We sell warehouse equipment from a catalogue to mid-size distribution centres, and they keep asking for help with picking carts. Pickers push them for kilometres a shift. I'd like a low mobile robot that drives under a cart, lifts it clear and carries it off, plus the cart to go with it. Plan on 300 sets a year. It's a mid-priced product: cost matters, but a cheap one that stops working costs us the customer.

It must carry 600 kg, cart included, with the cart's wheels at least 30 mm off the floor and the lift done in under 8 seconds. Pickers want two open shelves, the lower at most 460 mm up and the upper at most 1.1 m, with the cart standing on the floor. With a cart aboard it has to turn on the spot within 1.4 m and fit 1 m doorways. I want 1.8 m/s empty and 1.3 m/s loaded, and 8 hours on a charge. Customers' chargers are 48 V. Floors are sealed concrete, often wet from scrubbing, with dips up to 8 mm under any wheel.

People walk around it all day, so it will be assessed to ISO 3691-4, and they should see from every side that it's live. A picker must be able to swap the battery without tools, and a dead robot must be pushable out of the aisle. Robot and empty cart together have to go on a 250 kg tail-lift. How it's made and who supplies it is up to you.

## Design

The shelf height sets everything. The lower shelf may stand 460 mm up, and under it come a rail, bearers and some air for the robot. I put the shelf at about 411 mm and the bearers' undersides at 355 mm. The robot is 334 mm high, so it passes with 21 mm to spare. Its deck starts at 330 mm, rises 25 mm to touch and 35 mm more to lift: a 60 mm stroke.

**Turning under a cart**

Cart and robot turn as one, so the axle's place decides the turning circle. With drive wheels at one end, 350 mm from the middle, the far corner of a 780 x 950 mm cart would sweep a radius of √(390² + 825²) = 912 mm, a 1.8 m circle. With both wheels on the centre line it is √(390² + 475²) = 615 mm, or 1.23 m. So I use two driven wheels in the middle, 540 mm apart, and four swivel castors.

Six wheels on a stiff frame would leave a drive wheel hanging over a dip. Springing only the drive wheels doesn't work either. To stop with a load I want about a third of 750 kg on them, 1.2 kN each, but half the empty robot weighs only 0.74 kN, so those springs would lift it off its castors.

Instead the frame stands on three pins. The front castors share a beam that rocks about 2.5° each way, some 18 mm of twist over 420 mm. Each side has a rocker with a drive wheel 210 mm ahead of its pin and a castor 140 mm behind. Levers alone put 350/560 x 140/350 = a quarter of the load on the drive wheels. A spring on each rocker (90 N/mm, squeezed 12 mm, 1,080 N) and the drives' own weight raise that to about a third laden and two thirds empty. A laden stop at 0.8 m/s² then needs a friction of 0.8/9.81 x 3 = 0.24, more when the load sits badly.

The beam is 60 x 40 x 3 mm S355 tube. With 300 kg on a castor, its full rating, and the castor trailing outward, the moment is 2.94 kN x 235 mm = 690 N m. Through the pivot's hole the section modulus is about 7,400 mm³, so the stress is 93 MPa. The rockers are 12 mm S355 plate.

Each wheel needs (750 x 0.3 + 147) N x 0.09 m / 2 = 17 N m to accelerate at 0.3 m/s² against 2% rolling drag. A 2.4 N m servo through a 15:1 wheel reducer gives 34 N m. At 2 m/s the 180 mm wheel turns at 212 rpm and the motor at 3,180, under its 3,500 limit. The reducer's own bearings take 6 kN. The hub is a turned aluminium cup over the reducer, with a polyurethane tread moulded on, which keeps motor, reducer and wheel within half the width.

**Lifting in 53 mm**

Between the lift's base and the lowered carrier there are 53 mm. Load and deck weigh about 6.15 kN. A scissor with 400 mm arms would start so flat that its actuator needs 6.15 x 7.5 = 46 kN. One central screw would leave the guides with the tilt: 5.9 kN placed 150 mm off centre is 880 N m, which bushes 42 mm long would have to take as a 21 kN couple.

Four 20 x 5 ball screws, 280 x 520 mm apart, take the tilt as plain thrust, 2.7 kN at rest on the worst nut. One chain joins them. Together they need 6,150 x 0.005 / (2π x 0.9) = 5.4 N m. A 1.27 N m servo with a 25:1 reducer does that easily, at 10 mm/s. Ball screws run back, so the motor has a brake. Four 20 mm shafts in linear bushes take side loads. Tubes carry the deck's load down to the carrier close round the nuts, and the cart's bearers lie above those tubes. A skirt closes the gap under the raised deck.

**Frame and covers**

At 300 a year I want laser-cut plate, not castings. Two webs and two flanks stand by tabs in the slots of a 5 mm base plate. Doubling that plate would add 0.38 m² x 5 mm x 7.85 = 15 kg. Welding pulls the frame out of flat, so the lift rests only on four lugs that are faced afterwards, 1 mm above the plates, and two dowels locate it. Sheet walls keep the drive wheels' and front castors' spray from the boards.

The end covers are vacuum-formed ABS. Front and rear come off one mould and differ only in their routed openings. Side panels are flat sheet with one hot bend. Of the covers, only the small corner fillers are injection moulded. The cart is sawn steel tube, welded, with hemmed sheet trays.

**Seeing and being seen**

Two 270° safety lidars stand in opposite corners of a slot round the body, so together they see all round. Lights run along the slot on all four sides. The cart's docking plates start 225 mm up when it stands, in front of the lidars' heads at 212 to 264 mm. Lifted, they start at 260 mm and leave most of that view free.

From 2 m/s at 1.3 m/s² the robot stops in 2²/2.6 = 1.54 m, and laden from 1.5 m/s at 0.8 m/s² in 1.41 m. From the lidar in one front corner, the 3 m field reaches 2.88 m ahead of the other corner. That leaves at least 1.34 m for response and allowances, still to be added up. Stop buttons, lidars, contact edges and lift sensors go to a two-channel safety controller.

**Power, cables, service**

The pack is 48 V, 30 Ah. It slides in from the rear on two acetal rails into a floating socket, behind a door with two knurled captive screws. Cables run through edge-trimmed windows, clear of chain and wheels; the wheel motors' leads arch, so that the rockers can move. Drives, computer, safety controller and main fuse sit on a tray that drops out of the base plate after four screws, without touching the lift.

Assembly goes upward: weld, face and coat the frame, pin in the beam and rockers, bolt on the finished lift, fit carrier, boards and panels, then the sensor level, covers and deck. The electronics tray comes up from below and the battery goes in last. A rocker comes out sideways with its motor, wheel and spring once the spring is slack, the pin is drawn, and the covers beside it, a post and the rear castor are off.

**Check against the brief**

- 600 kg: met for drive and lift, missed for carts loaded high or off centre. The load's centre must lie within an ellipse 150 mm along and 80 mm across from the deck's middle, and up to 750 mm high. At its edge I estimate that a stop needs a friction of 0.4; to be tested on wet floors, and laden speed and lidar fields must follow that stop. Two full shelves already put the centre above 750 mm, so load cells in the tubes under the deck, which must then carry it alone, must refuse a cart outside 100 by 80 mm. That holds up to 1,100 mm high; to keep the centre below, a sign on both sides of the upper shelf allows it half the goods: (600 - 46) / 2 = 277, so 275 kg.
- Wheels 30 mm clear: not shown. The drawn 35 mm shrinks by the loaded cart's sag, as its cross rails reach 218 mm out from the bearers. Their sag and strength must be worked out, and may ask for taller rails. Under 8 s: met, 6 s for the full stroke.
- Shelves: met, 411 and 988 mm.
- Turning in 1.4 m: met, 1.23 m with the cart centred. Doorway: met, 846 mm over the castor plates.
- Speed: met empty, 2 m/s. Laden, 1.5 m/s is met on dry floors only, until the wet stop is tested.
- 8 hours: missed on busy sites, else to be tested. 1,440 Wh over 8 h is 180 W, and the 24 V side can take 113 W of it. Laden driving costs 147 N x 1.5 m/s = 220 W at the treads, near 300 W with losses, so it can fill only about a fifth of the shift. A busier site will swap packs. Question to the buyer: is that enough, or must the robot carry up to (113 + 300) W x 8 h = 3.3 kWh? At 15 kg for today's 1.44 kWh that is 34 kg, too heavy for a picker and too big for the space between the webs, so it would take two packs and a new frame.
- 48 V charging: open. The rear contacts take 20 A, but the charger must suit LiFePO4. Question to the buyer: what voltage and current do the customers' chargers give?
- 8 mm dips: met, with about 18 mm between the front castors and 15 mm between drive wheel and rear castor. Dips under a front and a rear wheel at once ask the most of the beam: 8 mm over 420 mm in front and, with drive wheel and castor of the other side both down, over 470 mm behind make 2.1°. A beam that stops at 1.5° would leave a wheel hanging there, so the notches in the webs allow 2.5°; to be tested.
- Visible from every side: met without a cart, four lit sides. Missed close beside a carried one, where the docking plates hide most of the side lights from eyes over 28° above them (55 mm up, 103 mm out). The plates need openings.
- Battery without tools: met, two knurled screws. Pushing: laden it takes 147 N plus the drag of reducers and motors, which must be had from their makers before this counts as met. A key frees the brakes. With a dead pack they would stay shut, so a small battery under the top plate feeds them. The two take 2 x 0.4 A x 24 V = 19 W, and its eight lithium cells hold 8 x 3 V x 1.4 Ah = 34 Wh, about an hour's pushing after losses. The cells are renewed every year; a 24 V inlet is the reserve.
- 250 kg: met on a budget of 150 kg for the robot and 46 kg for the cart. My tally of pieces puts the robot nearer 167 kg, which still fits; the first one gets weighed.
- ISO 3691-4: missed until the lidars scan lower, and then to be assessed. The contact edges stand only 5 mm proud, so they protect only at the 0.1 m/s creep under a cart. Things below the scan plane are left to a depth camera, which is no safety device. The lidars must scan below 200 mm, to meet a person lying down. The wheels rise to 180 + 210 x sin 2.5° = 189 mm on their rockers, too high for a slot above them, so it must pass outside; the lidars' room over the castors and the wheels' shadows are still to be drawn.
- Mid price: not costed; the parts must be priced for 300 sets a year.
- Long service: no sums yet. Tyre, chain and screw wear, the pack's cycles and the welds' fatigue must be worked out.
- Wet floors: missed for spray. The rear castors lack walls and the electronics tray has open air slots; both need shields, then a spray test.

One more trade-off: a cart castor left turned across reaches about 13 mm into the robot's lane. The castors spring straight when lifted, but under a cart parked by hand the robot must look first.

Not yet in the model that follows:
- Release waits for: lower lidars, load cells, wet stop, spray shields, openings in the docking plates, the sums, drag figures and prices named above, the buyer's answers on pack size and chargers.

design.py (build123d, millimetres) builds the pieces and their assembly, and ends with product, the parts list, where each made piece names the folder of its shop programs. Its other words: bodies: what moves as one, the first standing still; joins: how the copies of a body hold; joints: a tree, each at 0 in the pose drawn; stops: copies that meet at the end of a range; couples: gears, screws, belts and cables; rolls: how it runs on the floor; springs: their two ends; cables: drawn only; order: each copy with the way it comes from, and how far; show: about six seconds of the product at work; along: threaded on before the wire is fixed; carries: the load of its use; yearly: how many are made in a year; spec: the ratings, loads, sizes and flows of such a product; drives: what moves each axis; tools: tool points with their payload. Part 1 of 5:

FILE: design.py
"""Latent lifting robot for 600 kg, with the picking cart that it carries. x across, y along (front at -y), z up; the deck is raised."""
import functools
import math

from build123d import *


SIDES = (-1, 1)
UP, DOWN = (0, 0, 1), (0, 0, -1)
FOOT = (Align.CENTER, Align.CENTER, Align.MIN)
HEAD = (Align.CENTER, Align.CENTER, Align.MAX)
PITCH = {3: 0.5, 4: 0.7, 5: 0.8, 6: 1, 8: 1.25, 10: 1.5}
CLEAR = {3: 3.4, 4: 4.5, 5: 5.5, 6: 6.6, 8: 9, 10: 11}
LEAD_IN, PILOT_PLAY = 0.5, 0.05
WELD_GAP = 0.2


def four(x, y):
    return [(i * x, j * y) for j in SIDES for i in SIDES]


def circle_of(diameter, count, first=0):
    return [(diameter / 2 * math.cos(a), diameter / 2 * math.sin(a)) for a in (math.radians(first + 360 * k / count) for k in range(count))]


def shifted(centres, pattern):
    return [(x + u, y + v) for x, y in centres for u, v in pattern]


# ---- Skin
LENGTH, WIDTH, HEIGHT, CORNER_R = 950, 650, 334, 120
CORNER_X, CORNER_Y = WIDTH / 2 - CORNER_R, LENGTH / 2 - CORNER_R
SHELL_LOW, SHELL_TOP, SHELL_EDGE_R, SHELL_T = 22, 205, 14, 3
SEAM_Y, SEAM_GAP = 335, 1
DRAFT = 1.1  # of the end shells and the band
SLOT_DEPTH = 63
SHELL_SCREW_Z, COVER_HOLE = (36, 173), 5
END_SCREW_X, CORNER_SCREW_Y, PANEL_SCREW_Y = 197, 349, 320
NOTCH_W, NOTCH_TOP = 370, 45
WINDOW_W, WINDOW_H, WINDOW_Z, WINDOW_LAP, WINDOW_T = 88, 50, 157, 6, 3
HATCH_W, HATCH_H, HATCH_Z = 84, 46, 93
DOOR_W, DOOR_H, DOOR_Z, DOOR_T, DOOR_GAP, DOOR_SCREW_X = 240, 122, 107, 3, 1, 111  # the battery's, at the rear
DOOR_SUNK = 5  # its screws' heads stay behind the skin, so that the contact edge touches first
SCREEN_AT, CHARGE_AT, CHARGE_OPENING = (158, 110), (-158, 110), (36, 92)  # beside the door, as seen from behind
LIDAR_CUT, LEDGE_CUT = (222, 303, 453), 10  # in the ledge: from x, to x, out to y; depth
KICK_L, KICK_TOP, KICK_T = 660, 74, 0.8
BAND_LOW, BAND_T, BAND_EDGE_R, BAND_RIM_R = 270, 5, 14, 4
BAND_FLOOR_W = 75
BUTTON_Z, START_X, BUTTON_HOLE = 299, -121, 22.3
CHARGE_INLET_X = -171  # as seen from behind
LENS_D = 12
TOP_T, TOP_GAP = 4, 1
FINGER_NOTCH, FINGER_NOTCH_X = (26, 10), 18  # in the front edge of the top plate's opening
TOP_SCREWS = [(i * 274, y) for i in SIDES for y in (-378, -188, 0, 188, 378)]
PILLARS = four(228, 378)
PILLAR_OUT = math.dist(PILLARS[3], (CORNER_X, CORNER_Y))
DECK_W, DECK_L, DECK_R, DECK_GAP, DECK_DOWN, STROKE = 390, 670, 8, 5, 330, 60
DECK_SCREWS = [(i * 176, y) for i in SIDES for y in (-305, 0, 305)]
MAT_T, MAT_HOLE, DECK_T = 3, 14, 6
SKIRT_H, SKIRT_T, SKIRT_INSET = 66, 2, 2
DECK_Z = DECK_DOWN + STROKE - MAT_T - DECK_T

# ---- Frame
BASE_Z, BASE_T, BASE_INSET = 20, 5, 7
FLOOR = BASE_Z + BASE_T
FRAME_TOP, FRAME_END = 165, 439
PLATE_TOP = FRAME_TOP - 1  # the lift stands on its four faced lugs alone
WEB_X, WEB_T = 100, 5
FLANK_X, FLANK_T, FLANK_Y, FLANK_END = 200, 6, 220, 250
OUTRIGGER_T = WEB_T
TAB_L, TAB_H, WEB_TABS, FLANK_TABS = 30, BASE_T - 1, (-380, -160, 160, 380), (-160, 160)  # they stand in slots of the base plate
CABLE_WAY, CABLE_WAY_Y, CABLE_WAY_Z = (56, 96, 12), -256, 83  # through webs and outriggers: width, height, corner
TRIM_LIP, TRIM_T, KEY_HOLE = 5, 1.5, 12
STRIP_W, STRIP_T, STRIP_SCREW_X, STRIP_SCREW_Z = 30, 6, 122, (65, 145)
LUG_L, LUG_W, LUG_T, LUG_Y = FLANK_X + FLANK_T - WEB_X, 44, 11, 209
LUG_X, LUG_Z = WEB_X + LUG_L / 2, FRAME_TOP - LUG_T
LIFT_BOLT_Y, LIFT_BOLT_PITCH, DOWEL_D, DOWEL_HOLE, DOWEL_SLOT_L = 200, 66, 6, 6.05, 8
MOTOR_WAY = (104, 118, 96)  # through the webs: width, height, middle
WHEEL_NOTCH_X, WHEEL_NOTCH_L, CASTOR_WELL_D = 208, 170, 150
WALL_T, WHEEL_WALL_Y, WHEEL_WALL_TOP, CASTOR_WALL, CASTOR_WALL_TOP = 2, -96, 189, (128, -271, -400), 100  # they keep spray from the boards; the castor's: its corner and its front end
POST_T, SIDE_POST_W, SIDE_POST_Y, END_POST_W = 4, 44, (CORNER_SCREW_Y + PANEL_SCREW_Y) / 2, 20
SIDE_POST_FOOT, END_POST_FOOT, POST_TOP, POST_TONGUE_W = 30, 42, 24, 20
POST_SCREW_IN, SIDE_POST_SCREW_PITCH = 8, 30
WAIST_Z, WAIST_T, WAIST_INSET, WAIST_OPENING = 192, 3, 12, (426, 700, 12)
WAIST_TOP = WAIST_Z + WAIST_T
PANEL_T, PANEL_W, PANEL_TOP, EDGE_L, EDGE_H, EDGE_Z, EDGE_SCREW_X = 4, 270, 186, 362, 20, 34, 150
DOOR_PILLAR_D, DOOR_PILLAR_L, DOOR_PILLAR_SPIGOT, DOOR_THREAD = 14, LENGTH / 2 - DOOR_SUNK - DOOR_T - FRAME_END - PANEL_T, (10, 3), (6, 18)

# The frame stands on three pins, so that all six wheels keep their load on an uneven floor: the castor beam's and, 560 behind it, those of the two sprung rockers.
# The drive wheels carry two thirds of the empty robot and a third of the laden one. The rated load's centre lies within an ellipse about the deck's middle,
# 150 along and 80 across, up to 750 high (100 along at 1100 high). There a laden stop needs a friction of 0.4 at most, no castor lifts, and none carries over 260 kg.
# ---- Running gear
TRACK, WHEEL_D, WHEEL_W, TYRE_T = 540, 180, 50, 8
AXLE_Z = WHEEL_D / 2
HUB_RIM_T, HUB_WEB_T, HUB_PILOT_D, HUB_BOLTS = 8, 10, 40, circle_of(62, 6)
WHEEL_RATIO, REDUCER_D, REDUCER_FLANGE_D, REDUCER_BOLTS = 15, 90, 130, circle_of(112, 6)
REDUCER_FLANGE_T, REDUCER_BACK = 10, 30
WHEEL_MOTOR = dict(side=80, length=150, spigot=70, bolts=90, bolt=6, shaft=19, shaft_l=35, monitored=True)  # 80 mm servo flange
ROCKER_X, ROCKER_T, ROCKER_HUB_R, ROCKER_LOW, ROCKER_TOP, ROCKER_HEEL, ROCKER_END = 226, 12, 68, 35, 146, 275, 375
PIVOT_Y, PIVOT_Z, ROCK = 210, 70, 2.5
STOP_D, STOP_L, STOP_Y, STOP_Z = 25, 135, 95, 100
STOP_HOLE = round(STOP_D + 2 * math.radians(ROCK) * math.dist((STOP_Y, STOP_Z), (PIVOT_Y, PIVOT_Z)), 1)
SPRING_D, SPRING_WIRE, SPRING_COILS, SPRING_FREE, SPRING_L = 35, 6, 6, 77, 65  # 90 N/mm: 1080 N as fitted
SPRING_CAP, SPRING_CAP_T, SPRING_RECESS_D, SPRING_SUNK, SPRING_SCREWS = (46, 80), 8, 36, 2, [(-14, -30), (14, 30)]
SPRING_X, SPRING_Y, SPRING_Z = ROCKER_X + ROCKER_T / 2, 150, PLATE_TOP + SPRING_SUNK - SPRING_L
SPRING_POCKET_W, SPRING_TONGUE, SEAT_D, SEAT_T = 46, (18, 18), 38, 4
SHELF, SHELF_T, SHELF_SLOT = (2 * (SPRING_X - FLANK_X - FLANK_T), SPRING_CAP[1]), 8, 38
PIN_D, PIN_PLAY, PIN_L, PIN_HEAD_D, PIN_HEAD_T = 20, 0.05, 124, 32, 5
SOCKET_D, SOCKET_L, SOCKET_PROUD, SET_SCREW_AT = 36, 110, 9, 45
BOSS_D, BOSS_L, BUSH_D, BUSH_L, BUSH_FLANGE_D, BUSH_FLANGE_T, BUSH_PRESS, END_PLAY = 40, 60, 25, 20, 34, 2, 0.06, 0.2
BUSH_BORE = 20.05  # closes to the pin's size when the bush is pressed in
SOCKET_X = FLANK_X + FLANK_T + SOCKET_PROUD
BOSS_FROM = END_PLAY + BUSH_FLANGE_T  # from the socket's mouth
PIN_PROUD = 2 * BOSS_FROM + BOSS_L
CASTOR_X, CASTOR_Y, CASTOR_H, CASTOR_WHEEL_D, CASTOR_TRAIL = 210, 350, 100, 75, 25
CASTOR_PLATE, CASTOR_PLATE_T, CASTOR_BOLTS, PAD_T = (100, 80), 6, four(40, 30), 8
BEAM_L, BEAM_W, BEAM_H, BEAM_T = 450, 40, 60, 3
BEAM_Z = CASTOR_H + PAD_T + BEAM_H / 2
BEAM_ROCK, BEAM_SIDE_PLAY, BEAM_END_PLAY, BEAM_HOLE = 2.5, 3, 0.5, BOSS_D + WELD_GAP  # it follows 18 of twist between its castors
BEAM_STOP_Z = round(BEAM_Z - BEAM_H / 2 - (WEB_X + WEB_T) * math.tan(math.radians(BEAM_ROCK)), 1)  # the floors of the webs' notches are its stops
CHEEK_T, CHEEK_LOW, CHEEK_TAB_H, CHEEK_GAP = 10, 110, 20, BOSS_L + 2 * (BUSH_FLANGE_T + BEAM_END_PLAY)
CHEEK_YS = [s * (CHEEK_GAP + CHEEK_T) / 2 - CASTOR_Y for s in SIDES]
BEAM_PIN_L, BEAM_PIN_FLANGE_D, BEAM_PIN_SCREWS = CHEEK_GAP + 2 * CHEEK_T + 2, 50, circle_of(36, 2)

# ---- Lift
LIFT_BASE_T, LIFT_BASE_END, LIFT_BASE_END_W = 8, 302, 364
LIFT_FLOOR = FRAME_TOP + LIFT_BASE_T
SCREWS = [(140, -260), (140, 260), (-140, 260), (-140, -260)]
GUIDES = four(140, 170)
SCREW_D, SCREW_LEAD, SCREW_L, JOURNAL_D, KEY_W, KEY_L = 20, 5, 117, 15, 5, 14
OVERRUN = (3, 2)  # beyond the stroke's ends to the stops, below and above; on the upper ones the screws still stand 3 out of their nuts
SCREW_WAY_D, BOLT_WAY_D = 26, 18  # in the deck for the screws' ends, under the mat; in the carrier for the lift's bolts
RING_D, RING_BORE, RING_L, LOCKNUT_L = 21, JOURNAL_D + 0.1, 5, 5
BEARING_D, BEARING_W, BEARING_RING_D = 35, 22, 21.4  # 7202 B, a matched pair
HOUSING_D, HOUSING_FLANGE_D, HOUSING_FLANGE_T, HOUSING_FLOOR_T, HOUSING_BORE = 50, 76, 3, 4, 29
HOUSING_BOLTS, CAP_T = circle_of(63, 4, 45), 4
BEARING_TOP = LIFT_FLOOR + HOUSING_FLANGE_T
TEETH, CHAIN_PITCH, ROLLER_D, CHAIN_INSIDE, CHAIN_PLATE = 19, 9.525, 5.08, 4.78, (9, 2.6)  # ANSI 35, ISO 06C-1
PITCH_R = TEETH * CHAIN_PITCH / (2 * math.pi)
SPROCKET_L, SPROCKET_T, SPROCKET_TIP_D, SPROCKET_HUB_D = 20, 4.3, 63, 47  # stock sprocket 35B19
CHAIN_Z = round(BEARING_TOP + RING_L + SPROCKET_L - SPROCKET_T / 2)
NUT_D, NUT_L, NUT_FLANGE_D, NUT_FLATS, NUT_FLANGE_T, NUT_BOLTS = 36, 42, 58, 44, 10, circle_of(47, 4, 45) + circle_of(47, 2)  # SFU2005-3, DIN 69051 form B
CARRIER_Z, CARRIER_T, CARRIER_W, CARRIER_L = 226 + STROKE, 8, 380, 640
CARRIER_WINDOWS = ((200, 470), (300, 250))
EYE_HOLES = four(170, 100)  # with the deck off, M10 eye bolts go in here to sling the robot
DECK_PILLAR_D, DECK_PILLAR_L = 20, DECK_Z - CARRIER_Z - CARRIER_T
THRUST_D, THRUST_T = 65, 3
M4_END, M6_END, GUIDE_THREAD = (4, 12), (6, 15), (8, 18)  # thread and depth in the end of a rod
GUIDE_D, GUIDE_FOOT_D, GUIDE_FOOT_FLOOR, COLLAR_D, COLLAR_T = 20, 36, 4, 30, 5
SLIDER_D, SLIDER_L, SLIDER_FLANGE_D, SLIDER_FLANGE_T, SLIDER_BOLTS = 32, 42, 54, 8, circle_of(43, 4, 45)  # LMF20UU
SLIDER_TOP = CARRIER_Z + CARRIER_T + SLIDER_FLANGE_T
GUIDE_FOOT_H, GUIDE_L = SLIDER_TOP - SLIDER_L - STROKE - OVERRUN[0] - LIFT_FLOOR, SLIDER_TOP + OVERRUN[1] - LIFT_FLOOR - GUIDE_FOOT_FLOOR
DRIVE_Y, IDLER_Y, LIFT_RATIO = 130, -232, 25
MOTOR_PLATE_Z, MOTOR_PLATE_T, MOTOR_POST_D = 212, 8, 16
MOTOR_POSTS = [(-48, -38), (48, -38), (-30, 52), (30, 52)]
GEARBOX_PILOT_D, GEARBOX_BOLTS, GEARBOX_AXIS_H, GEARBOX_REACH = 40, circle_of(52, 4, 45), 58, 62
LIFT_MOTOR = dict(side=60, length=135, spigot=50, bolts=70, bolt=5, shaft=14, shaft_l=30)  # 60 mm servo flange
SLIDE_W, SLIDE_ENDS, SLIDE_T, SLIDE_SCREW_X, SLIDE_SCREW_Y, IDLER_W = 166, (-24, 32), 10, 70, 16, 20
SLIDE_TRAVEL = (-4, 28)  # takes up 36 of chain, 1.8% of its length
JACK_BLOCK, JACK_Y, JACK_SCREWS, JACK_SCREW_L = (50, 16, 12), -274, [(-16, 0), (16, 0)], 60
IDLER_SPACER = (16, 10.5, CHAIN_Z - IDLER_W / 2 - LIFT_FLOOR - SLIDE_T)
LIMIT_X, LIMIT_L, LIMIT_T, LIMIT_W, LIMIT_FOOT, LIMIT_SCREWS = -135, 50, 3, 40, 30, [(20, -10), (20, 10)]
LIMIT_LEAD, LIMIT_SLOT = 1, 8  # a sensor answers so far before the carrier's edge reaches its axis; it is set in a slot
LIMIT_Z = (CARRIER_Z - STROKE - LIMIT_LEAD, CARRIER_Z + CARRIER_T + LIMIT_LEAD)

# ---- Electrics
BATTERY, BATTERY_Z = (194, 384, 116), 47
BATTERY_Y = FRAME_END - BATTERY[1]
# The pack hangs by two grooves on the rails, which guide it and hold it down; they lie low, so that it won't go in upside down.
# The play on each side takes up the rails' plate, the welded webs and the pack's case, and lies within the dock's float
RAIL_L, RAIL_W, RAIL_T, RAIL_Y, RAIL_Z, RAIL_NOSE, RAIL_PLAY, RAIL_SCREW_Y = 370, 20, 8, 250, 66, (20, 4), 2, (-165, -55, 55, 165)
PLUG, PLUG_Z, FUNNEL = (44, 12, 24), 67, 3
BUFFER_X, BUFFER_L = 75, 30  # the door squeezes the buffers by 2
BATTERY_STOP, BATTERY_STOP_X = (30, 46, 6), 76
EAR_T = 3
# Drives, computer, safety controller and main fuse stand on a tray, which lies flush in the base plate and drops out of it; the robot stands on blocks for that
UNIT_TRAY, UNIT_TRAY_R, UNIT_TRAY_Y, UNIT_TRAY_GAP = (182, 384), 8, -227, 1
TRAY_LUG, TRAY_LUG_T, TRAY_LUG_HOLE_IN = (30, 36), 6, 8
UNIT_TRAY_SCREWS = shifted([(0, UNIT_TRAY_Y)], four(31, UNIT_TRAY[1] / 2 - 12))
# Units that are screwed to the tray or the base plate by two ears: place, size, the ears' axis, screw
DRIVES = [(-62, -122), (0, -122), (62, -122)]
DRIVE = ((36, 110, 90), 1, 4)
DOCK_AT, DOCK = (0, BATTERY_Y - 14), ((66, 28, 60), 0, 5)
IMU_AT, IMU = (0, 0), ((36, 28, 18), 0, 3)
CONTACTOR_AT, CONTACTOR = (168, -112), ((46, 56, 62), 1, 5)
CONVERTER_AT, CONVERTER = (-168, -112), ((56, 100, 48), 1, 4)
FUSE_AT, FUSE = (-72, -362), ((30, 64, 28), 1, 5)
SAFETY_AT, SAFETY = (20, -356), ((120, 56, 32), 1, 4)
SPEAKER_AT, SPEAKER, SPEAKER_HOLE = (-152, 150), ((50, 50, 24), 0, 4), 44
CHOPPER_AT, CHOPPER = (152, 150), ((60, 66, 36), 0, 4)
CHARGE_RELAY_AT, CHARGE_RELAY = (152, 63), ((46, 34, 30), 0, 4)
EAR_OUT = 8
FAN_Y, FAN_Z, FAN, FAN_T, FILTER_T, FAN_SCREWS = -136, 105, 60, 25, 5, [(-25, -25), (25, 25)]
BAY_Y, BAY_Z = -160, 95  # the middle of the boards' trays, on the flanks behind the side panels
COMPUTER_Y = -252
TRAY, TRAY_T, TRAY_SCREW_X, BOARD, BOARD_T, BOARD_HOLES, STANDOFF_H = (132, 120), 3, 59, (100, 110), 1.6, four(45, 50), 10
TRAY_SCREWS = [(s * TRAY_SCREW_X, 0) for s in SIDES]
STANDOFF_D = 4.2
POWER_STUDS = {"minus": (-33, 44), "plus": (-11, 44), "to contactor": (11, 44), "from contactor": (33, 44)}
POWER_SOCKETS = {"chopper": (-15, 7), "right": (-15, -10), "left": (-15, -27), "lift": (-15, -44), "charge": (-39, 30), "converter": (-39, 19), "precharge": (-8, 18)}
SIGNAL_SOCKETS = {"supply": (-40, -32), "fan 1": (-40, -8), "fan 2": (-40, 10), "speaker": (-40, 30), "computer": (40, -30), "lights": (40, -8), "charge": (40, 9), "safety": (40, 31)}
LIGHT_SOCKET_X = 144
COMPUTER = (104, 120, 56)
BRACKET_T, SWITCH_FACE, SWITCH_FOOT, SWITCH_HOLE = 2, (100, 58), 16, 22.3
SWITCH_SCREW_X = SWITCH_FACE[0] / 2 + 9
BLOCK, BLOCK_SCREWS, BLOCK_COUNTERBORE, BLOCK_SPIGOT = (44, 124, 28), [(0, -54), (0, 54)], 7, (24, PANEL_T + 6)  # the spigots pass the steel panel
CONTACTS, CONTACT_W, CONTACT_R, CONTACT_L, CONTACT_SUNK, CONTACT_PLAY, CONTACT_THREAD = [(0, -28), (0, 28)], 30, 3, 18, 14, 0.4, (6, 10)
CONTACT_STUD_L, CONTACT_WASHER, CONTACT_NUT_H = 50, (18, 6.4, 1.6), 5.2
DEPTH_CAMERA_Z, FRONT_CAMERA_Z, DEPTH_SCREW_X, FRONT_SCREW_X, SCREEN_SCREW_X = 146, 170, 22.5, 14, 30
TIE_MOUNT = 19
TIE_PLACES = {  # the piece that they stick to: its face, the way off it, and where on it
    "Base plate-1": (FLOOR, UP, [(-246, -220), (-143, 419), (-136, -172), (-136, -50), (-136, 60), (-130, 285), (122, -248), (124, -414), (210, -249), (282, -196)]),
    "Web-1": (-WEB_X - WEB_T, (-1, 0, 0), [(-116, 152), (100, 144), (172, 128), (282, 118), (373, 153)]),
    "Web-2": (WEB_X + WEB_T, (1, 0, 0), [(-175, 149), (-87, 151), (246, 107), (332, 127), (411, 84)]),
    "Waist plate-1": (WAIST_Z, DOWN, [(-246, -242), (-42, -396), (63, -414), (170, -415)]),
    "Band-1": (BAND_LOW + BAND_T, UP, [(-296, -57), (-274, -146), (261, -209), (261, 144), (266, -101), (266, 34)]),
}

# ---- The slot: lidars, lights and fillers
LIDAR_OUT, LIDAR_SIDE, LIDAR_Z, LIDAR_BODY_H, LIDAR_HEAD_D, LIDAR_HEAD_H = 82, 60, 150, 62, 54, 52
LIDAR_CORNERS, FILLER_CORNERS = [(1, -1), (-1, 1)], [(-1, -1), (1, 1)]
CORNER_SCREWS, LIDAR_SCREWS, LIDAR_BRACKET_T = [(30, -20), (30, 20)], [(LIDAR_OUT, -20), (LIDAR_OUT, 20)], 4
LIDAR_NOTCH = 43  # where the waist plate ends behind the lidar
PILLAR_D, PILLAR_L, SPACER_D, SPACER_L = 16, HEIGHT - TOP_T - WAIST_TOP, 10, HEIGHT - TOP_T - BAND_LOW - BAND_T
DIFFUSER_T, DIFFUSER_FOOT, DIFFUSER_LIP = 2.5, 42, 12
DIFFUSER_H = BAND_LOW - WAIST_TOP - 0.5
SLOT_X, SLOT_Y = WIDTH / 2 - SLOT_DEPTH, LENGTH / 2 - SLOT_DEPTH
SHROUD_OUT, SHROUD_T, SHROUD_W, SHROUD_FOOT = 47, 1.5, 68, 25
FILLER_R, FILLER_T, FILLER_WALL, FILLER_DRAFT = CORNER_R - SLOT_DEPTH, 3, 3.4, 0.6
LIGHT_L, END_LIGHT_L, LIGHT_W, LIGHT_Z, LIGHT_Y, LIGHT_BACK, LIGHT_STANDOFF_H = 340, 394, 44, 238, 177, 40, 6
LED_COUNT, LED_ROW_Y = 12, 16  # two rows along the whole of each diffuser, 30 behind it and about as far apart, for an even glow
LED_PITCH, END_LED_PITCH = 2 * LIGHT_Y / LED_COUNT, round(2 * CORNER_X / LED_COUNT)
LIGHT_SCREW_IN, LIGHT_SCREW_AT, LIGHT_HOLE_AT, LIGHT_BRACKET_T = 20, 120, 100, 2
SIDE_CAMERA_X, SIDE_CAMERA_SCREW_Y = 297, 12

# ---- Cart
CART_W, CART_L, CART_LIFTED = 780, 950, 35
TUBE_T, TUBE_R, TUBE_W, POST_L, RAIL_H, HANDLE_D = 1.5, 2, 25, 40, 30, 30
LOWER_Z, UPPER_Z, UPPER_RIM, LOWER_RIM, CART_TOP, CART_TRAY_T = DECK_DOWN + STROKE + TUBE_W, 992, 72, 30, 1198, 1.2
HEM_R, HEM_L = 0.6, 8
LEG_Y, BRACE_REACH, LEG_RAIL_Z = 283, 56, 329
BEARER_X = 160
CART_TUBE_X = (CART_W - TUBE_W) / 2
CART_CASTOR_X, CART_CASTOR_H, CART_WHEEL_D, CART_WHEEL_W, CART_TRAIL, CART_CHEEK_T = 388, 132, 100, 36, 25, 4
FOOT_PLATE, FOOT_PLATE_T, FOOT_BOLTS, GUSSET, GUSSET_T = (70, 94), 4, four(25, 37), (30, 45), 3
FOOT_Z = CART_LIFTED + CART_CASTOR_H
DOCK_PLATE_Z, DOCK_PLATE_T = (260, 357), 2
DOCK_SCREWS = [(-LEG_Y, 272), (-LEG_Y, 344), (0, 344), (LEG_Y, 344), (LEG_Y, 272)]
PLUG_T = 2
CRUSH_SLEEVE, CRUSH_HOLE = (11, CLEAR[5], TUBE_W - TUBE_T), 11.2
LOAD_SIGN, LOAD_SIGN_T = (160, 50), 0.5


# ======== Features that many pieces share
def holes(diameter, places):
    with Locations(*places):
        Circle(diameter / 2, mode=Mode.SUBTRACT)


def windows(width, height, radius, places):
    with Locations(*places):
        RectangleRounded(width, height, radius, mode=Mode.SUBTRACT)


def rod(diameter, z0, z1, mode=Mode.ADD, places=((0, 0),)):
    with Locations(*[(x, y, z0) for x, y in places]):
        Cylinder(diameter / 2, z1 - z0, align=FOOT, mode=mode)


def bore(diameter, z0, z1, places=((0, 0),)):
    rod(diameter, z0, z1, Mode.SUBTRACT, places)


def block(width, length, z0, z1, place=(0, 0), mode=Mode.ADD):
    with Locations((*place, z0)):
        Box(width, length, z1 - z0, align=FOOT, mode=mode)


def countersinks(screw, z, places):
    """For ISO 10642 heads, whose tops lie at z."""
    with Locations(*[(x, y, z) for x, y in places]):
        Cone(CLEAR[screw] / 2, 1.12 * screw, 1.12 * screw - CLEAR[screw] / 2, align=HEAD, mode=Mode.SUBTRACT)


def rims(part, *diameters_and_heights):
    """The round edges of a turned piece at these (diameter, z)."""
    return [e for e in part.edges().filter_by(GeomType.CIRCLE) if any(abs(2 * e.radius - d) < 0.01 and abs(e.arc_center.Z - z) < 0.01 for d, z in diameters_and_heights)]


def outline(inset):
    """The body's plan, inset from the skin."""
    return RectangleRounded(WIDTH - 2 * inset, LENGTH - 2 * inset, CORNER_R - inset)


def bent_section(plane, corners, thickness, radius):
    """The section of a bent sheet whose middle runs through these corners."""
    with BuildSketch(plane) as section:
        with BuildLine():
            FilletPolyline(*corners, radius=radius + thickness / 2)
            offset(amount=thickness / 2, closed=True, kind=Kind.INTERSECTION)
        make_face()
        for end, before in ((corners[0], corners[1]), (corners[-1], corners[-2])):
            way = Vector(end) - Vector(before)
            with Locations(Location(end, math.degrees(math.atan2(way.Y, way.X)))):
                Rectangle(thickness, 2 * thickness, align=(Align.MIN, Align.CENTER), mode=Mode.SUBTRACT)
    return section.sketch


def plugs(ports):
    """Keyed plugs in their sockets: (x, y, z) of the socket's face, the way out, the plug's diameter and length."""
    for place, way, diameter, length in ports:
        with Locations(Plane(place, z_dir=way)):
            with Locations((0, 0, -1)):
                Cylinder(diameter / 2 + 1, 4, align=FOOT)
            Cylinder(diameter / 2, length, align=FOOT)


def at(x, y, z, axis=UP, x_dir=None):
    """A place whose z lies along axis; across a level axis, y is up."""
    return Location(Plane((x, y, z), x_dir=x_dir or ((1, 0, 0) if axis[2] else (-axis[1], axis[0], 0)), z_dir=axis))


def spun(x, y, z, angle):
    return Location((x, y, z), (0, 0, angle))


def in_corner(corner, z):
    """At the centre of a corner's radius, with x pointing out along the diagonal."""
    return spun(corner[0] * CORNER_X, corner[1] * CORNER_Y, z, math.degrees(math.atan2(corner[1], corner[0])))


def ears(unit):
    size, along, _ = unit
    return [(s * (size[0] / 2 + EAR_OUT), 0) if along == 0 else (0, s * (size[1] / 2 + EAR_OUT)) for s in SIDES]


TRAY_UNITS = [*[(p, DRIVE) for p in DRIVES], (FUSE_AT, FUSE), (SAFETY_AT, SAFETY)]
FLOOR_UNITS = [(DOCK_AT, DOCK), (IMU_AT, IMU), (CONTACTOR_AT, CONTACTOR), (CONVERTER_AT, CONVERTER), (SPEAKER_AT, SPEAKER), (CHOPPER_AT, CHOPPER), (CHARGE_RELAY_AT, CHARGE_RELAY)]


def unit_screws(size, units):
    return [p for place, unit in units if unit[2] == size for p in shifted([place], ears(unit))]


POST_X, POST_Y = WIDTH / 2 - SHELL_T, LENGTH / 2 - SHELL_T
SIDE_POST_FEET = shifted(four(POST_X - SIDE_POST_FOOT + POST_SCREW_IN, SIDE_POST_Y), [(0, s * SIDE_POST_SCREW_PITCH / 2) for s in SIDES])
END_POST_FEET = four(END_SCREW_X, POST_Y - END_POST_FOOT + POST_SCREW_IN)
POST_TOPS = four(POST_X - POST_TOP + POST_SCREW_IN, SIDE_POST_Y) + four(END_SCREW_X, POST_Y - POST_TOP + POST_SCREW_IN)
RAIL_SCREWS = [(y, 0) for y in RAIL_SCREW_Y]
DOOR_SCREWS, BUFFERS = ([(s * x, DOOR_Z) for s in SIDES] for x in (DOOR_SCREW_X, BUFFER_X))
SCREEN_SCREWS = shifted([SCREEN_AT], [(0, s * SCREEN_SCREW_X) for s in SIDES])
LIFT_BOLTS = shifted(four(LUG_X, LIFT_BOLT_Y), [(s * LIFT_BOLT_PITCH / 2, 0) for s in SIDES])
CAMERA_SCREWS = [(s * x, z) for x, z in ((DEPTH_SCREW_X, DEPTH_CAMERA_Z), (FRONT_SCREW_X, FRONT_CAMERA_Z)) for s in SIDES]
DOWELS = [(LUG_X, s * LIFT_BOLT_Y) for s in SIDES]  # the first in a hole of the lift base, the second in a slot
CELL_W = FLANK_X - WEB_X - WEB_T
CELL_X = FLANK_X - CELL_W / 2
OUTRIGGERS_AT = [(s * CELL_X, OUTRIGGER_T / 2 - FLANK_Y) for s in SIDES]  # under the front lugs; under the rear ones the pins' sockets tie web and flank
SPRINGS_AT = [(s * SPRING_X, SPRING_Y) for s in SIDES]
LIGHTS = [spun(-SLOT_X, LIGHT_Y, 0, 180), spun(-SLOT_X, -LIGHT_Y, 0, 180), spun(0, -SLOT_Y, 0, -90), spun(SLOT_X, -LIGHT_Y, 0, 0), spun(SLOT_X, LIGHT_Y, 0, 0), spun(0, SLOT_Y, 0, 90)]


def in_plan(places, pattern):
    return [tuple((place * Pos(*p)).position)[:2] for place in places for p in pattern]


LIGHT_SCREWS = in_plan(LIGHTS, [(-LIGHT_SCREW_IN, s * LIGHT_SCREW_AT) for s in SIDES])


# ======== Frame: a weldment of laser-cut plates
def slots(width, length, places):
    """For the tabs of a plate."""
    with Locations(*places):
        Rectangle(width + WELD_GAP, length + WELD_GAP, mode=Mode.SUBTRACT)


def make_base_plate():
    with BuildPart() as part:
        with BuildSketch():
            outline(BASE_INSET)
            windows(NOTCH_W, 2 * (LENGTH / 2 - FRAME_END), 3, [(0, s * LENGTH / 2) for s in SIDES])
            windows(2 * (WIDTH / 2 - WHEEL_NOTCH_X), WHEEL_NOTCH_L, 8, [(s * WIDTH / 2, 0) for s in SIDES])
            holes(CASTOR_WELL_D, four(CASTOR_X, CASTOR_Y))
            slots(WEB_T, TAB_L, [(s * (WEB_X + WEB_T / 2), y) for s in SIDES for y in WEB_TABS])
            slots(FLANK_T, TAB_L, [(s * (FLANK_X + FLANK_T / 2), y) for s in SIDES for y in FLANK_TABS])
            slots(TAB_L, OUTRIGGER_T, OUTRIGGERS_AT)
            windows(UNIT_TRAY[0] + 2 * UNIT_TRAY_GAP, UNIT_TRAY[1] + 2 * UNIT_TRAY_GAP, UNIT_TRAY_R + UNIT_TRAY_GAP, [(0, UNIT_TRAY_Y)])
            holes(SPEAKER_HOLE, [SPEAKER_AT])
            holes(KEY_HOLE, [(s * (SOCKET_X - SET_SCREW_AT), PIVOT_Y) for s in SIDES])  # for the key of the pins' set screws
            holes(KEY_HOLE, shifted(SPRINGS_AT, SPRING_SCREWS))  # for the spring caps' screws and their key
            holes(3, unit_screws(3, FLOOR_UNITS))
            holes(4, unit_screws(4, FLOOR_UNITS) + SIDE_POST_FEET + END_POST_FEET)
            holes(5, unit_screws(5, FLOOR_UNITS))
        extrude(amount=BASE_T)
    return part.part


def make_electronics_tray():
    """Its underside is at z = 0."""
    with BuildPart() as part:
        with BuildSketch():
            with Locations((0, UNIT_TRAY_Y)):
                RectangleRounded(*UNIT_TRAY, UNIT_TRAY_R)
            windows(8, 80, 3.9, [(s * 31, DRIVES[1][1]) for s in SIDES])  # air outlets between the drives
            holes(4, unit_screws(4, TRAY_UNITS))
            holes(5, unit_screws(5, TRAY_UNITS) + shifted([(0, COMPUTER_Y)], TRAY_SCREWS))
            holes(CLEAR[5], UNIT_TRAY_SCREWS)
        extrude(amount=BASE_T)
        with Locations(*[at(x, y, 0, DOWN) for x, y in UNIT_TRAY_SCREWS]):
            countersinks(5, 0, [(0, 0)])
    return part.part


def make_tray_lug():
    """Welded on the base plate, it reaches over the tray's opening; its thread is at the origin."""
    with BuildPart() as part:
        with BuildSketch():
            with Locations((0, TRAY_LUG[1] / 2 - TRAY_LUG_HOLE_IN)):
                RectangleRounded(*TRAY_LUG, 4)
            holes(5, [(0, 0)])
        extrude(amount=TRAY_LUG_T)
    return part.part


def upright(first, last, top, tabs):
    """A plate that stands on the base plate, with its tabs."""
    with Locations((first, FLOOR)):
        Rectangle(last - first, top - FLOOR, align=Align.MIN)
    with Locations(*[(x, FLOOR) for x in tabs]):
        Rectangle(TAB_L, 2 * TAB_H)


def web_blank(first, last, tabs):
    """A web between base plate and lift base, with the lugs' notches and the wheel motor's way."""
    upright(first, last, PLATE_TOP, tabs)
    with Locations(*[(s * LUG_Y, FRAME_TOP) for s in SIDES]):
        Rectangle(LUG_W + WELD_GAP, 2 * LUG_T, mode=Mode.SUBTRACT)
    windows(*MOTOR_WAY[:2], 12, [(0, MOTOR_WAY[2])])


def make_web():
    with BuildPart() as part:
        with BuildSketch():
            web_blank(-FRAME_END, FRAME_END, WEB_TABS)
            windows(BEAM_W + 2 * BEAM_SIDE_PLAY, 2 * (PLATE_TOP - BEAM_STOP_Z), 2 * BEAM_T, [(-CASTOR_Y, PLATE_TOP)])
            slots(CHEEK_T, 2 * CHEEK_TAB_H - WELD_GAP, [(y, PLATE_TOP) for y in CHEEK_YS])
            windows(*CABLE_WAY, [(CABLE_WAY_Y, CABLE_WAY_Z)])
            holes(FAN - 4, [(FAN_Y, FAN_Z)])
            holes(4, shifted([(FAN_Y, FAN_Z)], FAN_SCREWS) + shifted([(RAIL_Y, RAIL_Z)], RAIL_SCREWS))
        extrude(amount=WEB_T)
    return part.part


def make_flank():
    with BuildPart() as part:
        with BuildSketch():
            web_blank(-FLANK_Y, FLANK_END, FLANK_TABS)
            holes(SOCKET_D + WELD_GAP, [(PIVOT_Y, PIVOT_Z)])
            windows(80, 84, 10, [(FAN_Y - 6, FAN_Z - 6)])  # for the key of the fan's screws; the board's tray shuts it
            holes(STOP_D + WELD_GAP, [(STOP_Y, STOP_Z)])
            holes(5, [(BAY_Y, BAY_Z + s * TRAY_SCREW_X) for s in SIDES])
        extrude(amount=FLANK_T)
    return part.part


def make_outrigger():
    with BuildPart() as part:
        with BuildSketch():
            upright(-CELL_W / 2, CELL_W / 2, LUG_Z, [0])
            windows(*CABLE_WAY, [(0, CABLE_WAY_Z)])
        extrude(amount=OUTRIGGER_T / 2, both=True)
    return part.part


def make_wheel_wall():
    """Between the tyre and the board's bay."""
    inner, outer = FLANK_X + FLANK_T, WIDTH / 2 - BASE_INSET
    with BuildPart() as part:
        with BuildSketch():
            Polygon((inner, FLOOR), (outer, FLOOR), (outer, WHEEL_WALL_TOP), (inner + 14, WHEEL_WALL_TOP), (inner, PLATE_TOP), align=None)
        extrude(amount=WALL_T / 2, both=True)
    return part.part


def make_castor_wall():
    """Round the inside and the back of a front castor's well."""
    x, y, front = CASTOR_WALL
    with BuildPart() as part:
        extrude(bent_section(Plane.XY, [(x, front), (x, y), (WIDTH / 2 - BASE_INSET, y)], WALL_T, 2 * WALL_T), amount=(CASTOR_WALL_TOP - FLOOR) / 2, both=True)
    return part.part


def make_beam_cheek():
    """Two lie in notches of the webs and carry the castor beam's pin, which is at the origin."""
    top = PLATE_TOP - BEAM_Z
    with BuildPart() as part:
        with BuildSketch():
            with Locations((0, top)):
                Rectangle(2 * WEB_X, PLATE_TOP - CHEEK_LOW, align=(Align.CENTER, Align.MAX))
                Rectangle(2 * (WEB_X + WEB_T), CHEEK_TAB_H, align=(Align.CENTER, Align.MAX))
            holes(PIN_D, [(0, 0)])
            holes(6, BEAM_PIN_SCREWS)
        extrude(amount=CHEEK_T)
        chamfer(rims(part, (PIN_D, CHEEK_T)), LEAD_IN)
    return part.part


def make_castor_beam():
    """It rocks on a pin in its middle, so that both front castors carry alike."""
    with BuildPart() as part:
        with BuildSketch(Plane.YZ):
            RectangleRounded(BEAM_W, BEAM_H, 2 * BEAM_T)
            windows(BEAM_W - 2 * BEAM_T, BEAM_H - 2 * BEAM_T, BEAM_T, [(0, 0)])
        extrude(amount=BEAM_L / 2, both=True)
        with BuildSketch(Plane.XZ):
            Circle(BEAM_HOLE / 2)
        extrude(amount=BEAM_W, both=True, mode=Mode.SUBTRACT)
    return part.part


def make_spring_shelf():
    """Welded to the flank. Its slot opens outward, so that the slack spring leaves sideways with its rocker."""
    with BuildPart() as part:
        with BuildSketch():
            Rectangle(*SHELF)
            with Locations((SHELF[0] / 2, 0)):
                SlotCenterToCenter(SHELF[0], SHELF_SLOT, mode=Mode.SUBTRACT)
            holes(CLEAR[6], SPRING_SCREWS)
        extrude(amount=SHELF_T)
    return part.part


def make_spring_cap():
    """Its recess centres the spring. Two screws from below draw it down to the shelf, and let the spring go slack with 5 of their thread still in it."""
    with BuildPart() as part:
        with BuildSketch():
            RectangleRounded(*SPRING_CAP, 6)
            holes(6, SPRING_SCREWS)
        extrude(amount=SPRING_CAP_T)
        bore(SPRING_RECESS_D, 0, SPRING_SUNK)
    return part.part


def make_end_strip():
    with BuildPart() as part:
        with BuildSketch():
            with Locations((0, (FLOOR + PLATE_TOP) / 2)):
                Rectangle(STRIP_W, PLATE_TOP - FLOOR)
            holes(6, [(STRIP_SCREW_X - WEB_X - WEB_T - STRIP_W / 2, z) for z in STRIP_SCREW_Z])
        extrude(amount=STRIP_T / 2, both=True)
    return part.part


def make_lift_lug():
    """Lies in the notches of web and flank, the front ones also on the outriggers; all four are faced in one set-up after welding."""
    with BuildPart() as part:
        with BuildSketch():
            Rectangle(LUG_L, LUG_W)
            holes(10, [(s * LIFT_BOLT_PITCH / 2, LIFT_BOLT_Y - LUG_Y) for s in SIDES])
            holes(DOWEL_D, [(0, LIFT_BOLT_Y - LUG_Y)])
        extrude(amount=LUG_T)
    return part.part


def make_battery_stop():
    width, height, thickness = BATTERY_STOP
    with BuildPart() as part:
        with BuildSketch() as plate:
            Rectangle(width, height, align=(Align.CENTER, Align.MIN))
            fillet(plate.vertices().group_by(Axis.Y)[-1], 5)
        extrude(amount=thickness)
    return part.part


def make_stop_bar():
    """Welded to web and flank; its end stands in the rocker's wide hole."""
    with BuildPart() as part:
        rod(STOP_D, 0, STOP_L)
    return part.part


def edge_trim(width, height, radius, thickness):
    """Lines a window in a plate that lies between z = 0 and its thickness."""
    with BuildPart() as part:
        with BuildSketch(Plane.XY.offset(-TRIM_T)):
            RectangleRounded(width + 2 * TRIM_LIP, height + 2 * TRIM_LIP, radius + TRIM_LIP)
            windows(width - 2 * TRIM_T, height - 2 * TRIM_T, radius - TRIM_T, [(0, 0)])
        extrude(amount=thickness + 2 * TRIM_T)
        with BuildSketch():
            Rectangle(2 * width, 2 * height)
            windows(width, height, radius, [(0, 0)])
        extrude(amount=thickness, mode=Mode.SUBTRACT)
    return part.part


def make_pin_socket():
    """Welded into the frame; its mouth is at z = 0."""
    with BuildPart() as part:
        rod(SOCKET_D, -SOCKET_L, 0)
        bore(PIN_D, -SOCKET_L, 0)
        chamfer(rims(part, (SOCKET_D, 0), (SOCKET_D, -SOCKET_L), (PIN_D, 0)), LEAD_IN)
        with BuildSketch(Plane.XZ):
            with Locations((0, -SET_SCREW_AT)):
                Circle(8 / 2)
        extrude(amount=-SOCKET_D, mode=Mode.SUBTRACT)
    return part.part


def post(width, foot, foot_screws, face_screws):
    """Carries a cover on its face, at x = 0, and the waist plate on its tongue."""
    middle, height = -POST_T / 2, WAIST_Z - FLOOR
    with BuildPart() as part:
        extrude(bent_section(Plane.XZ, [(-foot, POST_T / 2), (middle, POST_T / 2), (middle, height - POST_T / 2), (-POST_TOP, height - POST_T / 2)], POST_T, POST_T), amount=width / 2, both=True)
        if width > POST_TONGUE_W:
            for s in SIDES:
                block(2 * POST_TOP + 2, width, height - 3 * POST_T, height, (0, s * (width + POST_TONGUE_W) / 2), Mode.SUBTRACT)
        bore(CLEAR[4], 0, POST_T, [(POST_SCREW_IN - foot, y) for y in foot_screws])
        bore(4, height - POST_T, height, [(POST_SCREW_IN - POST_TOP, 0)])
        with BuildSketch(Plane.YZ):
            with Locations(*[(y, z - FLOOR) for y in face_screws for z in SHELL_SCREW_Z]):
                Circle(4 / 2)
        extrude(amount=-POST_T, mode=Mode.SUBTRACT)
    return part.part


def make_side_post():
    return post(SIDE_POST_W, SIDE_POST_FOOT, [s * SIDE_POST_SCREW_PITCH / 2 for s in SIDES], [s * (CORNER_SCREW_Y - PANEL_SCREW_Y) / 2 for s in SIDES])


def make_end_post():
    return post(END_POST_W, END_POST_FOOT, [0], [0])


def make_waist_plate():
    with BuildPart() as part:
        with BuildSketch():
            outline(WAIST_INSET)
            windows(*WAIST_OPENING, [(0, 0)])
            for corner in LIDAR_CORNERS:
                with Locations(in_corner(corner, 0) * Pos(LIDAR_NOTCH + CORNER_R / 2, 0)):
                    RectangleRounded(CORNER_R, LIDAR_SIDE + 8, 4, mode=Mode.SUBTRACT)
            holes(CLEAR[4], in_plan([in_corner(c, 0) for c in LIDAR_CORNERS], CORNER_SCREWS) + POST_TOPS)
            holes(3, in_plan([in_corner(c, 0) for c in FILLER_CORNERS], CORNER_SCREWS) + LIGHT_SCREWS)
            holes(CLEAR[6], PILLARS)
            windows(40, 100, 12, [(s * (WIDTH / 2 - 40), y) for s in SIDES for y in (-LIGHT_Y, LIGHT_Y)])
        extrude(amount=WAIST_T)
    return part.part


def end_panel_blank(width):
    with Locations((0, (SHELL_LOW + PANEL_TOP) / 2)):
        RectangleRounded(width, PANEL_TOP - SHELL_LOW, 6)
    with Locations((0, EDGE_Z)):
        RectangleRounded(EDGE_L, 2 * (EDGE_Z - SHELL_LOW), 3)
    holes(CLEAR[6], [(s * STRIP_SCREW_X, z) for s in SIDES for z in STRIP_SCREW_Z])
    holes(CLEAR[4], [(s * EDGE_SCREW_X, EDGE_Z) for s in SIDES])
    holes(12, [(EDGE_SCREW_X + 20, EDGE_Z)])


def make_front_panel():
    with BuildPart() as part:
        with BuildSketch():
            end_panel_blank(PANEL_W)
            holes(48, [(0, HATCH_Z)])
            holes(4, [(s * SWITCH_SCREW_X, HATCH_Z) for s in SIDES])
            holes(CLEAR[3], CAMERA_SCREWS)
            holes(12, [(0, DEPTH_CAMERA_Z), (0, FRONT_CAMERA_Z)])
        extrude(amount=PANEL_T)
    return part.part


def make_rear_panel():
    """The battery is drawn out through it."""
    with BuildPart() as part:
        with BuildSketch():
            end_panel_blank(EDGE_L)
            windows(2 * WEB_X, BATTERY[2] + 4, 3, [(0, BATTERY_Z + BATTERY[2] / 2)])
            holes(DOOR_PILLAR_SPIGOT[0] + WELD_GAP, DOOR_SCREWS)
            holes(BLOCK_SPIGOT[0] + 0.5, shifted([CHARGE_AT], CONTACTS))
            holes(4, shifted([CHARGE_AT], BLOCK_SCREWS))
            holes(CLEAR[3], SCREEN_SCREWS)
            holes(12, [SCREEN_AT])
        extrude(amount=PANEL_T)
    return part.part


def make_door_pillar():
    """Welded into the rear panel."""
    (spigot, spigot_l), (thread, depth) = DOOR_PILLAR_SPIGOT, DOOR_THREAD
    with BuildPart() as part:
        rod(DOOR_PILLAR_D, 0, DOOR_PILLAR_L)
        rod(spigot, -spigot_l, 0)
        chamfer(rims(part, (DOOR_PILLAR_D, DOOR_PILLAR_L), (spigot, -spigot_l)), LEAD_IN)
        bore(thread, DOOR_PILLAR_L - depth, DOOR_PILLAR_L)
        bore(thread - PITCH[thread], DOOR_PILLAR_L - depth - 3 * PITCH[thread], DOOR_PILLAR_L)
    return part.part


# ======== Rockers and wheels
def make_rocker():
    pad_top, heel, pocket = CASTOR_H + PAD_T, ROCKER_HEEL, SPRING_Z - SEAT_T
    with BuildPart() as part:
        with BuildSketch() as arm:
            Polygon((0, ROCKER_LOW), (heel, ROCKER_LOW), (heel, pad_top), (ROCKER_END, pad_top), (ROCKER_END, pad_top + 20), (heel, ROCKER_TOP), (0, ROCKER_TOP), align=None)
            fillet(arm.vertices().filter_by_position(Axis.X, heel - 1, heel + 1), 20)
            with Locations((0, AXLE_Z)):
                Circle(ROCKER_HUB_R)
            windows(SPRING_POCKET_W, 2 * (ROCKER_TOP - pocket), 3, [(SPRING_Y, ROCKER_TOP)])
            with Locations((SPRING_Y, pocket)):
                RectangleRounded(SPRING_TONGUE[0], 2 * SPRING_TONGUE[1], 4)
            holes(REDUCER_D, [(0, AXLE_Z)])
            holes(CLEAR[8], shifted([(0, AXLE_Z)], REDUCER_BOLTS))
            holes(BOSS_D + WELD_GAP, [(PIVOT_Y, PIVOT_Z)])
            holes(STOP_HOLE, [(STOP_Y, STOP_Z)])
        extrude(amount=ROCKER_T)
    return part.part

def make_spring_seat():
    """Drops over the rocker's tongue, which centres the spring."""
    with BuildPart() as part:
        with BuildSketch():
            Circle(SEAT_D / 2)
            slots(ROCKER_T + WELD_GAP, SPRING_TONGUE[0] + WELD_GAP, [(0, 0)])
        extrude(amount=SEAT_T)
    return part.part


def make_rocker_spring():
    return ring(SPRING_D, SPRING_D - 2 * SPRING_WIRE, SPRING_L)


def make_castor_pad():
    with BuildPart() as part:
        with BuildSketch():
            RectangleRounded(*CASTOR_PLATE, 8)
            holes(8, CASTOR_BOLTS)
        extrude(amount=PAD_T)
    return part.part


def make_rocker_boss():
    with BuildPart() as part:
        rod(BOSS_D, 0, BOSS_L)
        bore(BUSH_D, 0, BOSS_L)
        chamfer(part.edges().filter_by(GeomType.CIRCLE), LEAD_IN)
    return part.part


def make_pivot_bush():
    with BuildPart() as part:
        rod(BUSH_FLANGE_D, 0, BUSH_FLANGE_T)
        rod(BUSH_D + BUSH_PRESS, -BUSH_L, 0)
        bore(BUSH_BORE, -BUSH_L, BUSH_FLANGE_T)
        chamfer(rims(part, (BUSH_D + BUSH_PRESS, -BUSH_L), (BUSH_BORE, -BUSH_L), (BUSH_BORE, BUSH_FLANGE_T)), LEAD_IN)
    return part.part


PIN_GROOVE_AT, PIN_GROOVE_W, PIN_GROOVE_D = PIN_PROUD + SET_SCREW_AT, 8.2, 16


def make_pivot_pin():
    with BuildPart() as part:
        rod(PIN_HEAD_D, 0, PIN_HEAD_T)
        rod(PIN_D - PIN_PLAY, -PIN_L, 0)
        chamfer(rims(part, (PIN_D - PIN_PLAY, -PIN_L), (PIN_HEAD_D, PIN_HEAD_T)), 2 * LEAD_IN)
        with BuildSketch(Plane.XY.offset(-PIN_GROOVE_AT)):
            Circle(PIN_D)
            holes(PIN_GROOVE_D, [(0, 0)])
        extrude(amount=PIN_GROOVE_W / 2, both=True, mode=Mode.SUBTRACT)
    return part.part


def make_beam_pin():
    """Two screws through its flange keep it in and stop it turning."""
    with BuildPart() as part:
        rod(BEAM_PIN_FLANGE_D, 0, PIN_HEAD_T)
        rod(PIN_D - PIN_PLAY, -BEAM_PIN_L, 0)
        chamfer(rims(part, (PIN_D - PIN_PLAY, -BEAM_PIN_L), (BEAM_PIN_FLANGE_D, PIN_HEAD_T)), 2 * LEAD_IN)
        bore(CLEAR[6], 0, PIN_HEAD_T, BEAM_PIN_SCREWS)
    return part.part


def sleeve(outside, inside, length):
    with BuildPart() as part:
        rod(outside, 0, length)
        chamfer(part.edges().filter_by(GeomType.CIRCLE), LEAD_IN)
        bore(inside, 0, length)
    return part.part


HUB_D = WHEEL_D - 2 * TYRE_T


def make_wheel_hub():
    """A cup over the reducer; its open side is at z = 0."""
    web = WHEEL_W - HUB_WEB_T
    with BuildPart() as part:
        rod(HUB_D, 0, WHEEL_W)
        bore(HUB_D - 2 * HUB_RIM_T, 0, web)
        bore(HUB_PILOT_D, web, WHEEL_W)
        chamfer(rims(part, (HUB_PILOT_D, web), (HUB_D - 2 * HUB_RIM_T, 0)), 2 * LEAD_IN)
        bore(CLEAR[8], web, WHEEL_W, HUB_BOLTS)
    return part.part


def make_tyre():
    with BuildPart() as part:
        rod(WHEEL_D, 0, WHEEL_W)
        fillet(part.edges().filter_by(GeomType.CIRCLE), 4)
        bore(HUB_D, 0, WHEEL_W)
    return part.part


def motor_ports(side, length, monitored=False, **_):
    """Power with brake, encoder, and on a wheel motor the encoder's safety track."""
    return [((x, side / 2, z - length), (0, 1, 0), d, 12) for x, z, d in ((0, 34, 13), (0, 14, 10), (-20, 14, 10))[:2 + monitored]]


def servo_case(side, length, spigot, bolts, bolt, shaft, shaft_l, monitored=False):
    """Flange at z = 0, then stator, brake and encoder cap."""
    with BuildPart() as part:
        with BuildSketch():
            RectangleRounded(side, side, 6)
        extrude(amount=-length)
        rod(spigot - 0.03, 0, 3)
        bore(CLEAR[bolt], -8, 0, circle_of(bolts, 4, 45))
        for turn in range(45, 360, 90):
            with Locations(Rot(0, 0, turn) * Pos(bolts / 2 + side / 4 - bolt - 0.5, 0, -8)):
                Box(side / 2, side, length, align=HEAD, mode=Mode.SUBTRACT)
        bore(0.55 * side + 1, -0.6 * length - 0.5, -9.5)
        bore(shaft + 0.1, -10, 3)
        plugs(motor_ports(side, length, monitored))
    return part.part


def servo_rotor(side, length, shaft, shaft_l, **_):
    with BuildPart() as part:
        rod(0.55 * side, -0.6 * length, -10)
        rod(shaft, -10, shaft_l)
    return part.part


WHEEL_FACE = TRACK / 2 + WHEEL_W / 2 - HUB_WEB_T - ROCKER_X


def make_wheel_reducer():
    """z = 0 is the face that bears on the rocker."""
    with BuildPart() as part:
        rod(REDUCER_FLANGE_D, -REDUCER_FLANGE_T, 0)
        rod(REDUCER_D - 0.03, 0, WHEEL_FACE - 8.5)
        chamfer(rims(part, (REDUCER_D - 0.03, WHEEL_FACE - 8.5)), 1)
        with BuildSketch(Plane.XY.offset(-REDUCER_BACK)):
            RectangleRounded(WHEEL_MOTOR["side"], WHEEL_MOTOR["side"], 6)
        extrude(amount=REDUCER_BACK - REDUCER_FLANGE_T)
        bore(WHEEL_MOTOR["spigot"], -REDUCER_BACK, 4 - REDUCER_BACK)
        bore(34.1, -REDUCER_BACK, 12)
        bore(70.1, 12, WHEEL_FACE - 14)
        bore(60.1, 12, WHEEL_FACE)
        bore(8, -REDUCER_FLANGE_T, 0, REDUCER_BOLTS)
        bore(6, -REDUCER_BACK, 16 - REDUCER_BACK, circle_of(WHEEL_MOTOR["bolts"], 4, 45))
    return part.part


def make_wheel_reducer_input():
    with BuildPart() as part:
        rod(34, 6 - REDUCER_BACK, 11)
        rod(14, 11, 26)
        bore(WHEEL_MOTOR["shaft"], -REDUCER_BACK, WHEEL_MOTOR["shaft_l"] + 1 - REDUCER_BACK)
    return part.part


def make_wheel_reducer_output():
    with BuildPart() as part:
        rod(70, 12.2, WHEEL_FACE - 14.2)
        rod(60, 12.2, WHEEL_FACE - 8)
        rod(80, WHEEL_FACE - 8, WHEEL_FACE)
        rod(HUB_PILOT_D - 0.03, WHEEL_FACE, WHEEL_FACE + 6)
        bore(14.2, 12, 26.2)
        bore(8, WHEEL_FACE - 10, WHEEL_FACE, HUB_BOLTS)
    return part.part


def castor_plate(size, bolts, thickness):
    """Its top is at z = 0; the king pin's head carries the fork."""
    with BuildPart() as part:
        with BuildSketch():
            RectangleRounded(*size, 8)
            holes(CLEAR[8], bolts)
        extrude(amount=-thickness)
        rod(62, -thickness - 6, -thickness)
        rod(16, -thickness - 14.2, -thickness)
        rod(26, -thickness - 17, -thickness - 14.2)
    return part.part


def make_castor_fork():
    """One web between the twin wheels."""
    axle = CASTOR_WHEEL_D / 2 - CASTOR_H
    with BuildPart() as part:
        with BuildSketch(Plane.YZ):
            Polygon((-24, -20), (CASTOR_TRAIL - 12, axle - 12), (CASTOR_TRAIL + 14, axle - 12), (31, -20), align=None)
            holes(12.1, [(CASTOR_TRAIL, axle)])
        extrude(amount=6, both=True)
        rod(66, -20, -12.1)
        bore(16.1, -21, -12)
        bore(27, -24, -20)
    return part.part


def make_castor_wheels():
    with BuildPart() as part:
        for z in (-30, 6.2):
            rod(CASTOR_WHEEL_D, z, z + 23.8)
        fillet(part.edges().filter_by(GeomType.CIRCLE), 3)
        rod(12, -30, 30)
    return part.part


# ======== Lift
LIFT_WINDOW, LIFT_WINDOW_Y = (176, 206, 16), -63
SLIDE_SCREWS = [(s * SLIDE_SCREW_X, IDLER_Y + SLIDE_SCREW_Y) for s in SIDES]


def make_lift_base():
    with BuildPart() as part:
        with BuildSketch():
            RectangleRounded(2 * (FLANK_X + FLANK_T), 2 * FLANK_Y, 6)
            RectangleRounded(LIFT_BASE_END_W, 2 * LIFT_BASE_END, 30)
            windows(*LIFT_WINDOW, [(0, LIFT_WINDOW_Y)])
            windows(170, 70, 20, [(0, 245)])
            windows(64, 96, 16, four(156, 88))
            holes(HOUSING_D, SCREWS)
            holes(GUIDE_D, GUIDES)
            holes(DOWEL_HOLE, DOWELS[:1])
            with Locations(DOWELS[1]):
                SlotOverall(DOWEL_SLOT_L, DOWEL_HOLE, rotation=90, mode=Mode.SUBTRACT)
            holes(CLEAR[10], LIFT_BOLTS)
            holes(6, shifted(SCREWS, HOUSING_BOLTS))
            holes(8, shifted([(0, DRIVE_Y)], MOTOR_POSTS) + SLIDE_SCREWS)
            holes(5, shifted([(LIMIT_X, 0)], LIMIT_SCREWS) + shifted([(0, JACK_Y)], JACK_SCREWS))
        extrude(amount=LIFT_BASE_T)
    return part.part


def make_bearing_housing():
    low = HOUSING_FLANGE_T - BEARING_W - HOUSING_FLOOR_T
    with BuildPart() as part:
        rod(HOUSING_FLANGE_D, 0, HOUSING_FLANGE_T)
        rod(HOUSING_D - PILOT_PLAY, low, 0)
        bore(BEARING_D, low + HOUSING_FLOOR_T, HOUSING_FLANGE_T)
        bore(HOUSING_BORE, low, 0)
        chamfer(rims(part, (BEARING_D, HOUSING_FLANGE_T), (HOUSING_D - PILOT_PLAY, low), (HOUSING_FLANGE_D, HOUSING_FLANGE_T)), LEAD_IN)
        bore(CLEAR[6], 0, HOUSING_FLANGE_T, HOUSING_BOLTS)
    return part.part


def make_bearing_cap():
    with BuildPart() as part:
        with BuildSketch():
            Circle(HOUSING_FLANGE_D / 2)
            holes(HOUSING_BORE + 1, [(0, 0)])
            holes(CLEAR[6], HOUSING_BOLTS)
        extrude(amount=CAP_T)
    return part.part


def ring(outside, inside, length):
    with BuildPart() as part:
        rod(outside, 0, length)
        bore(inside, 0, length)
    return part.part
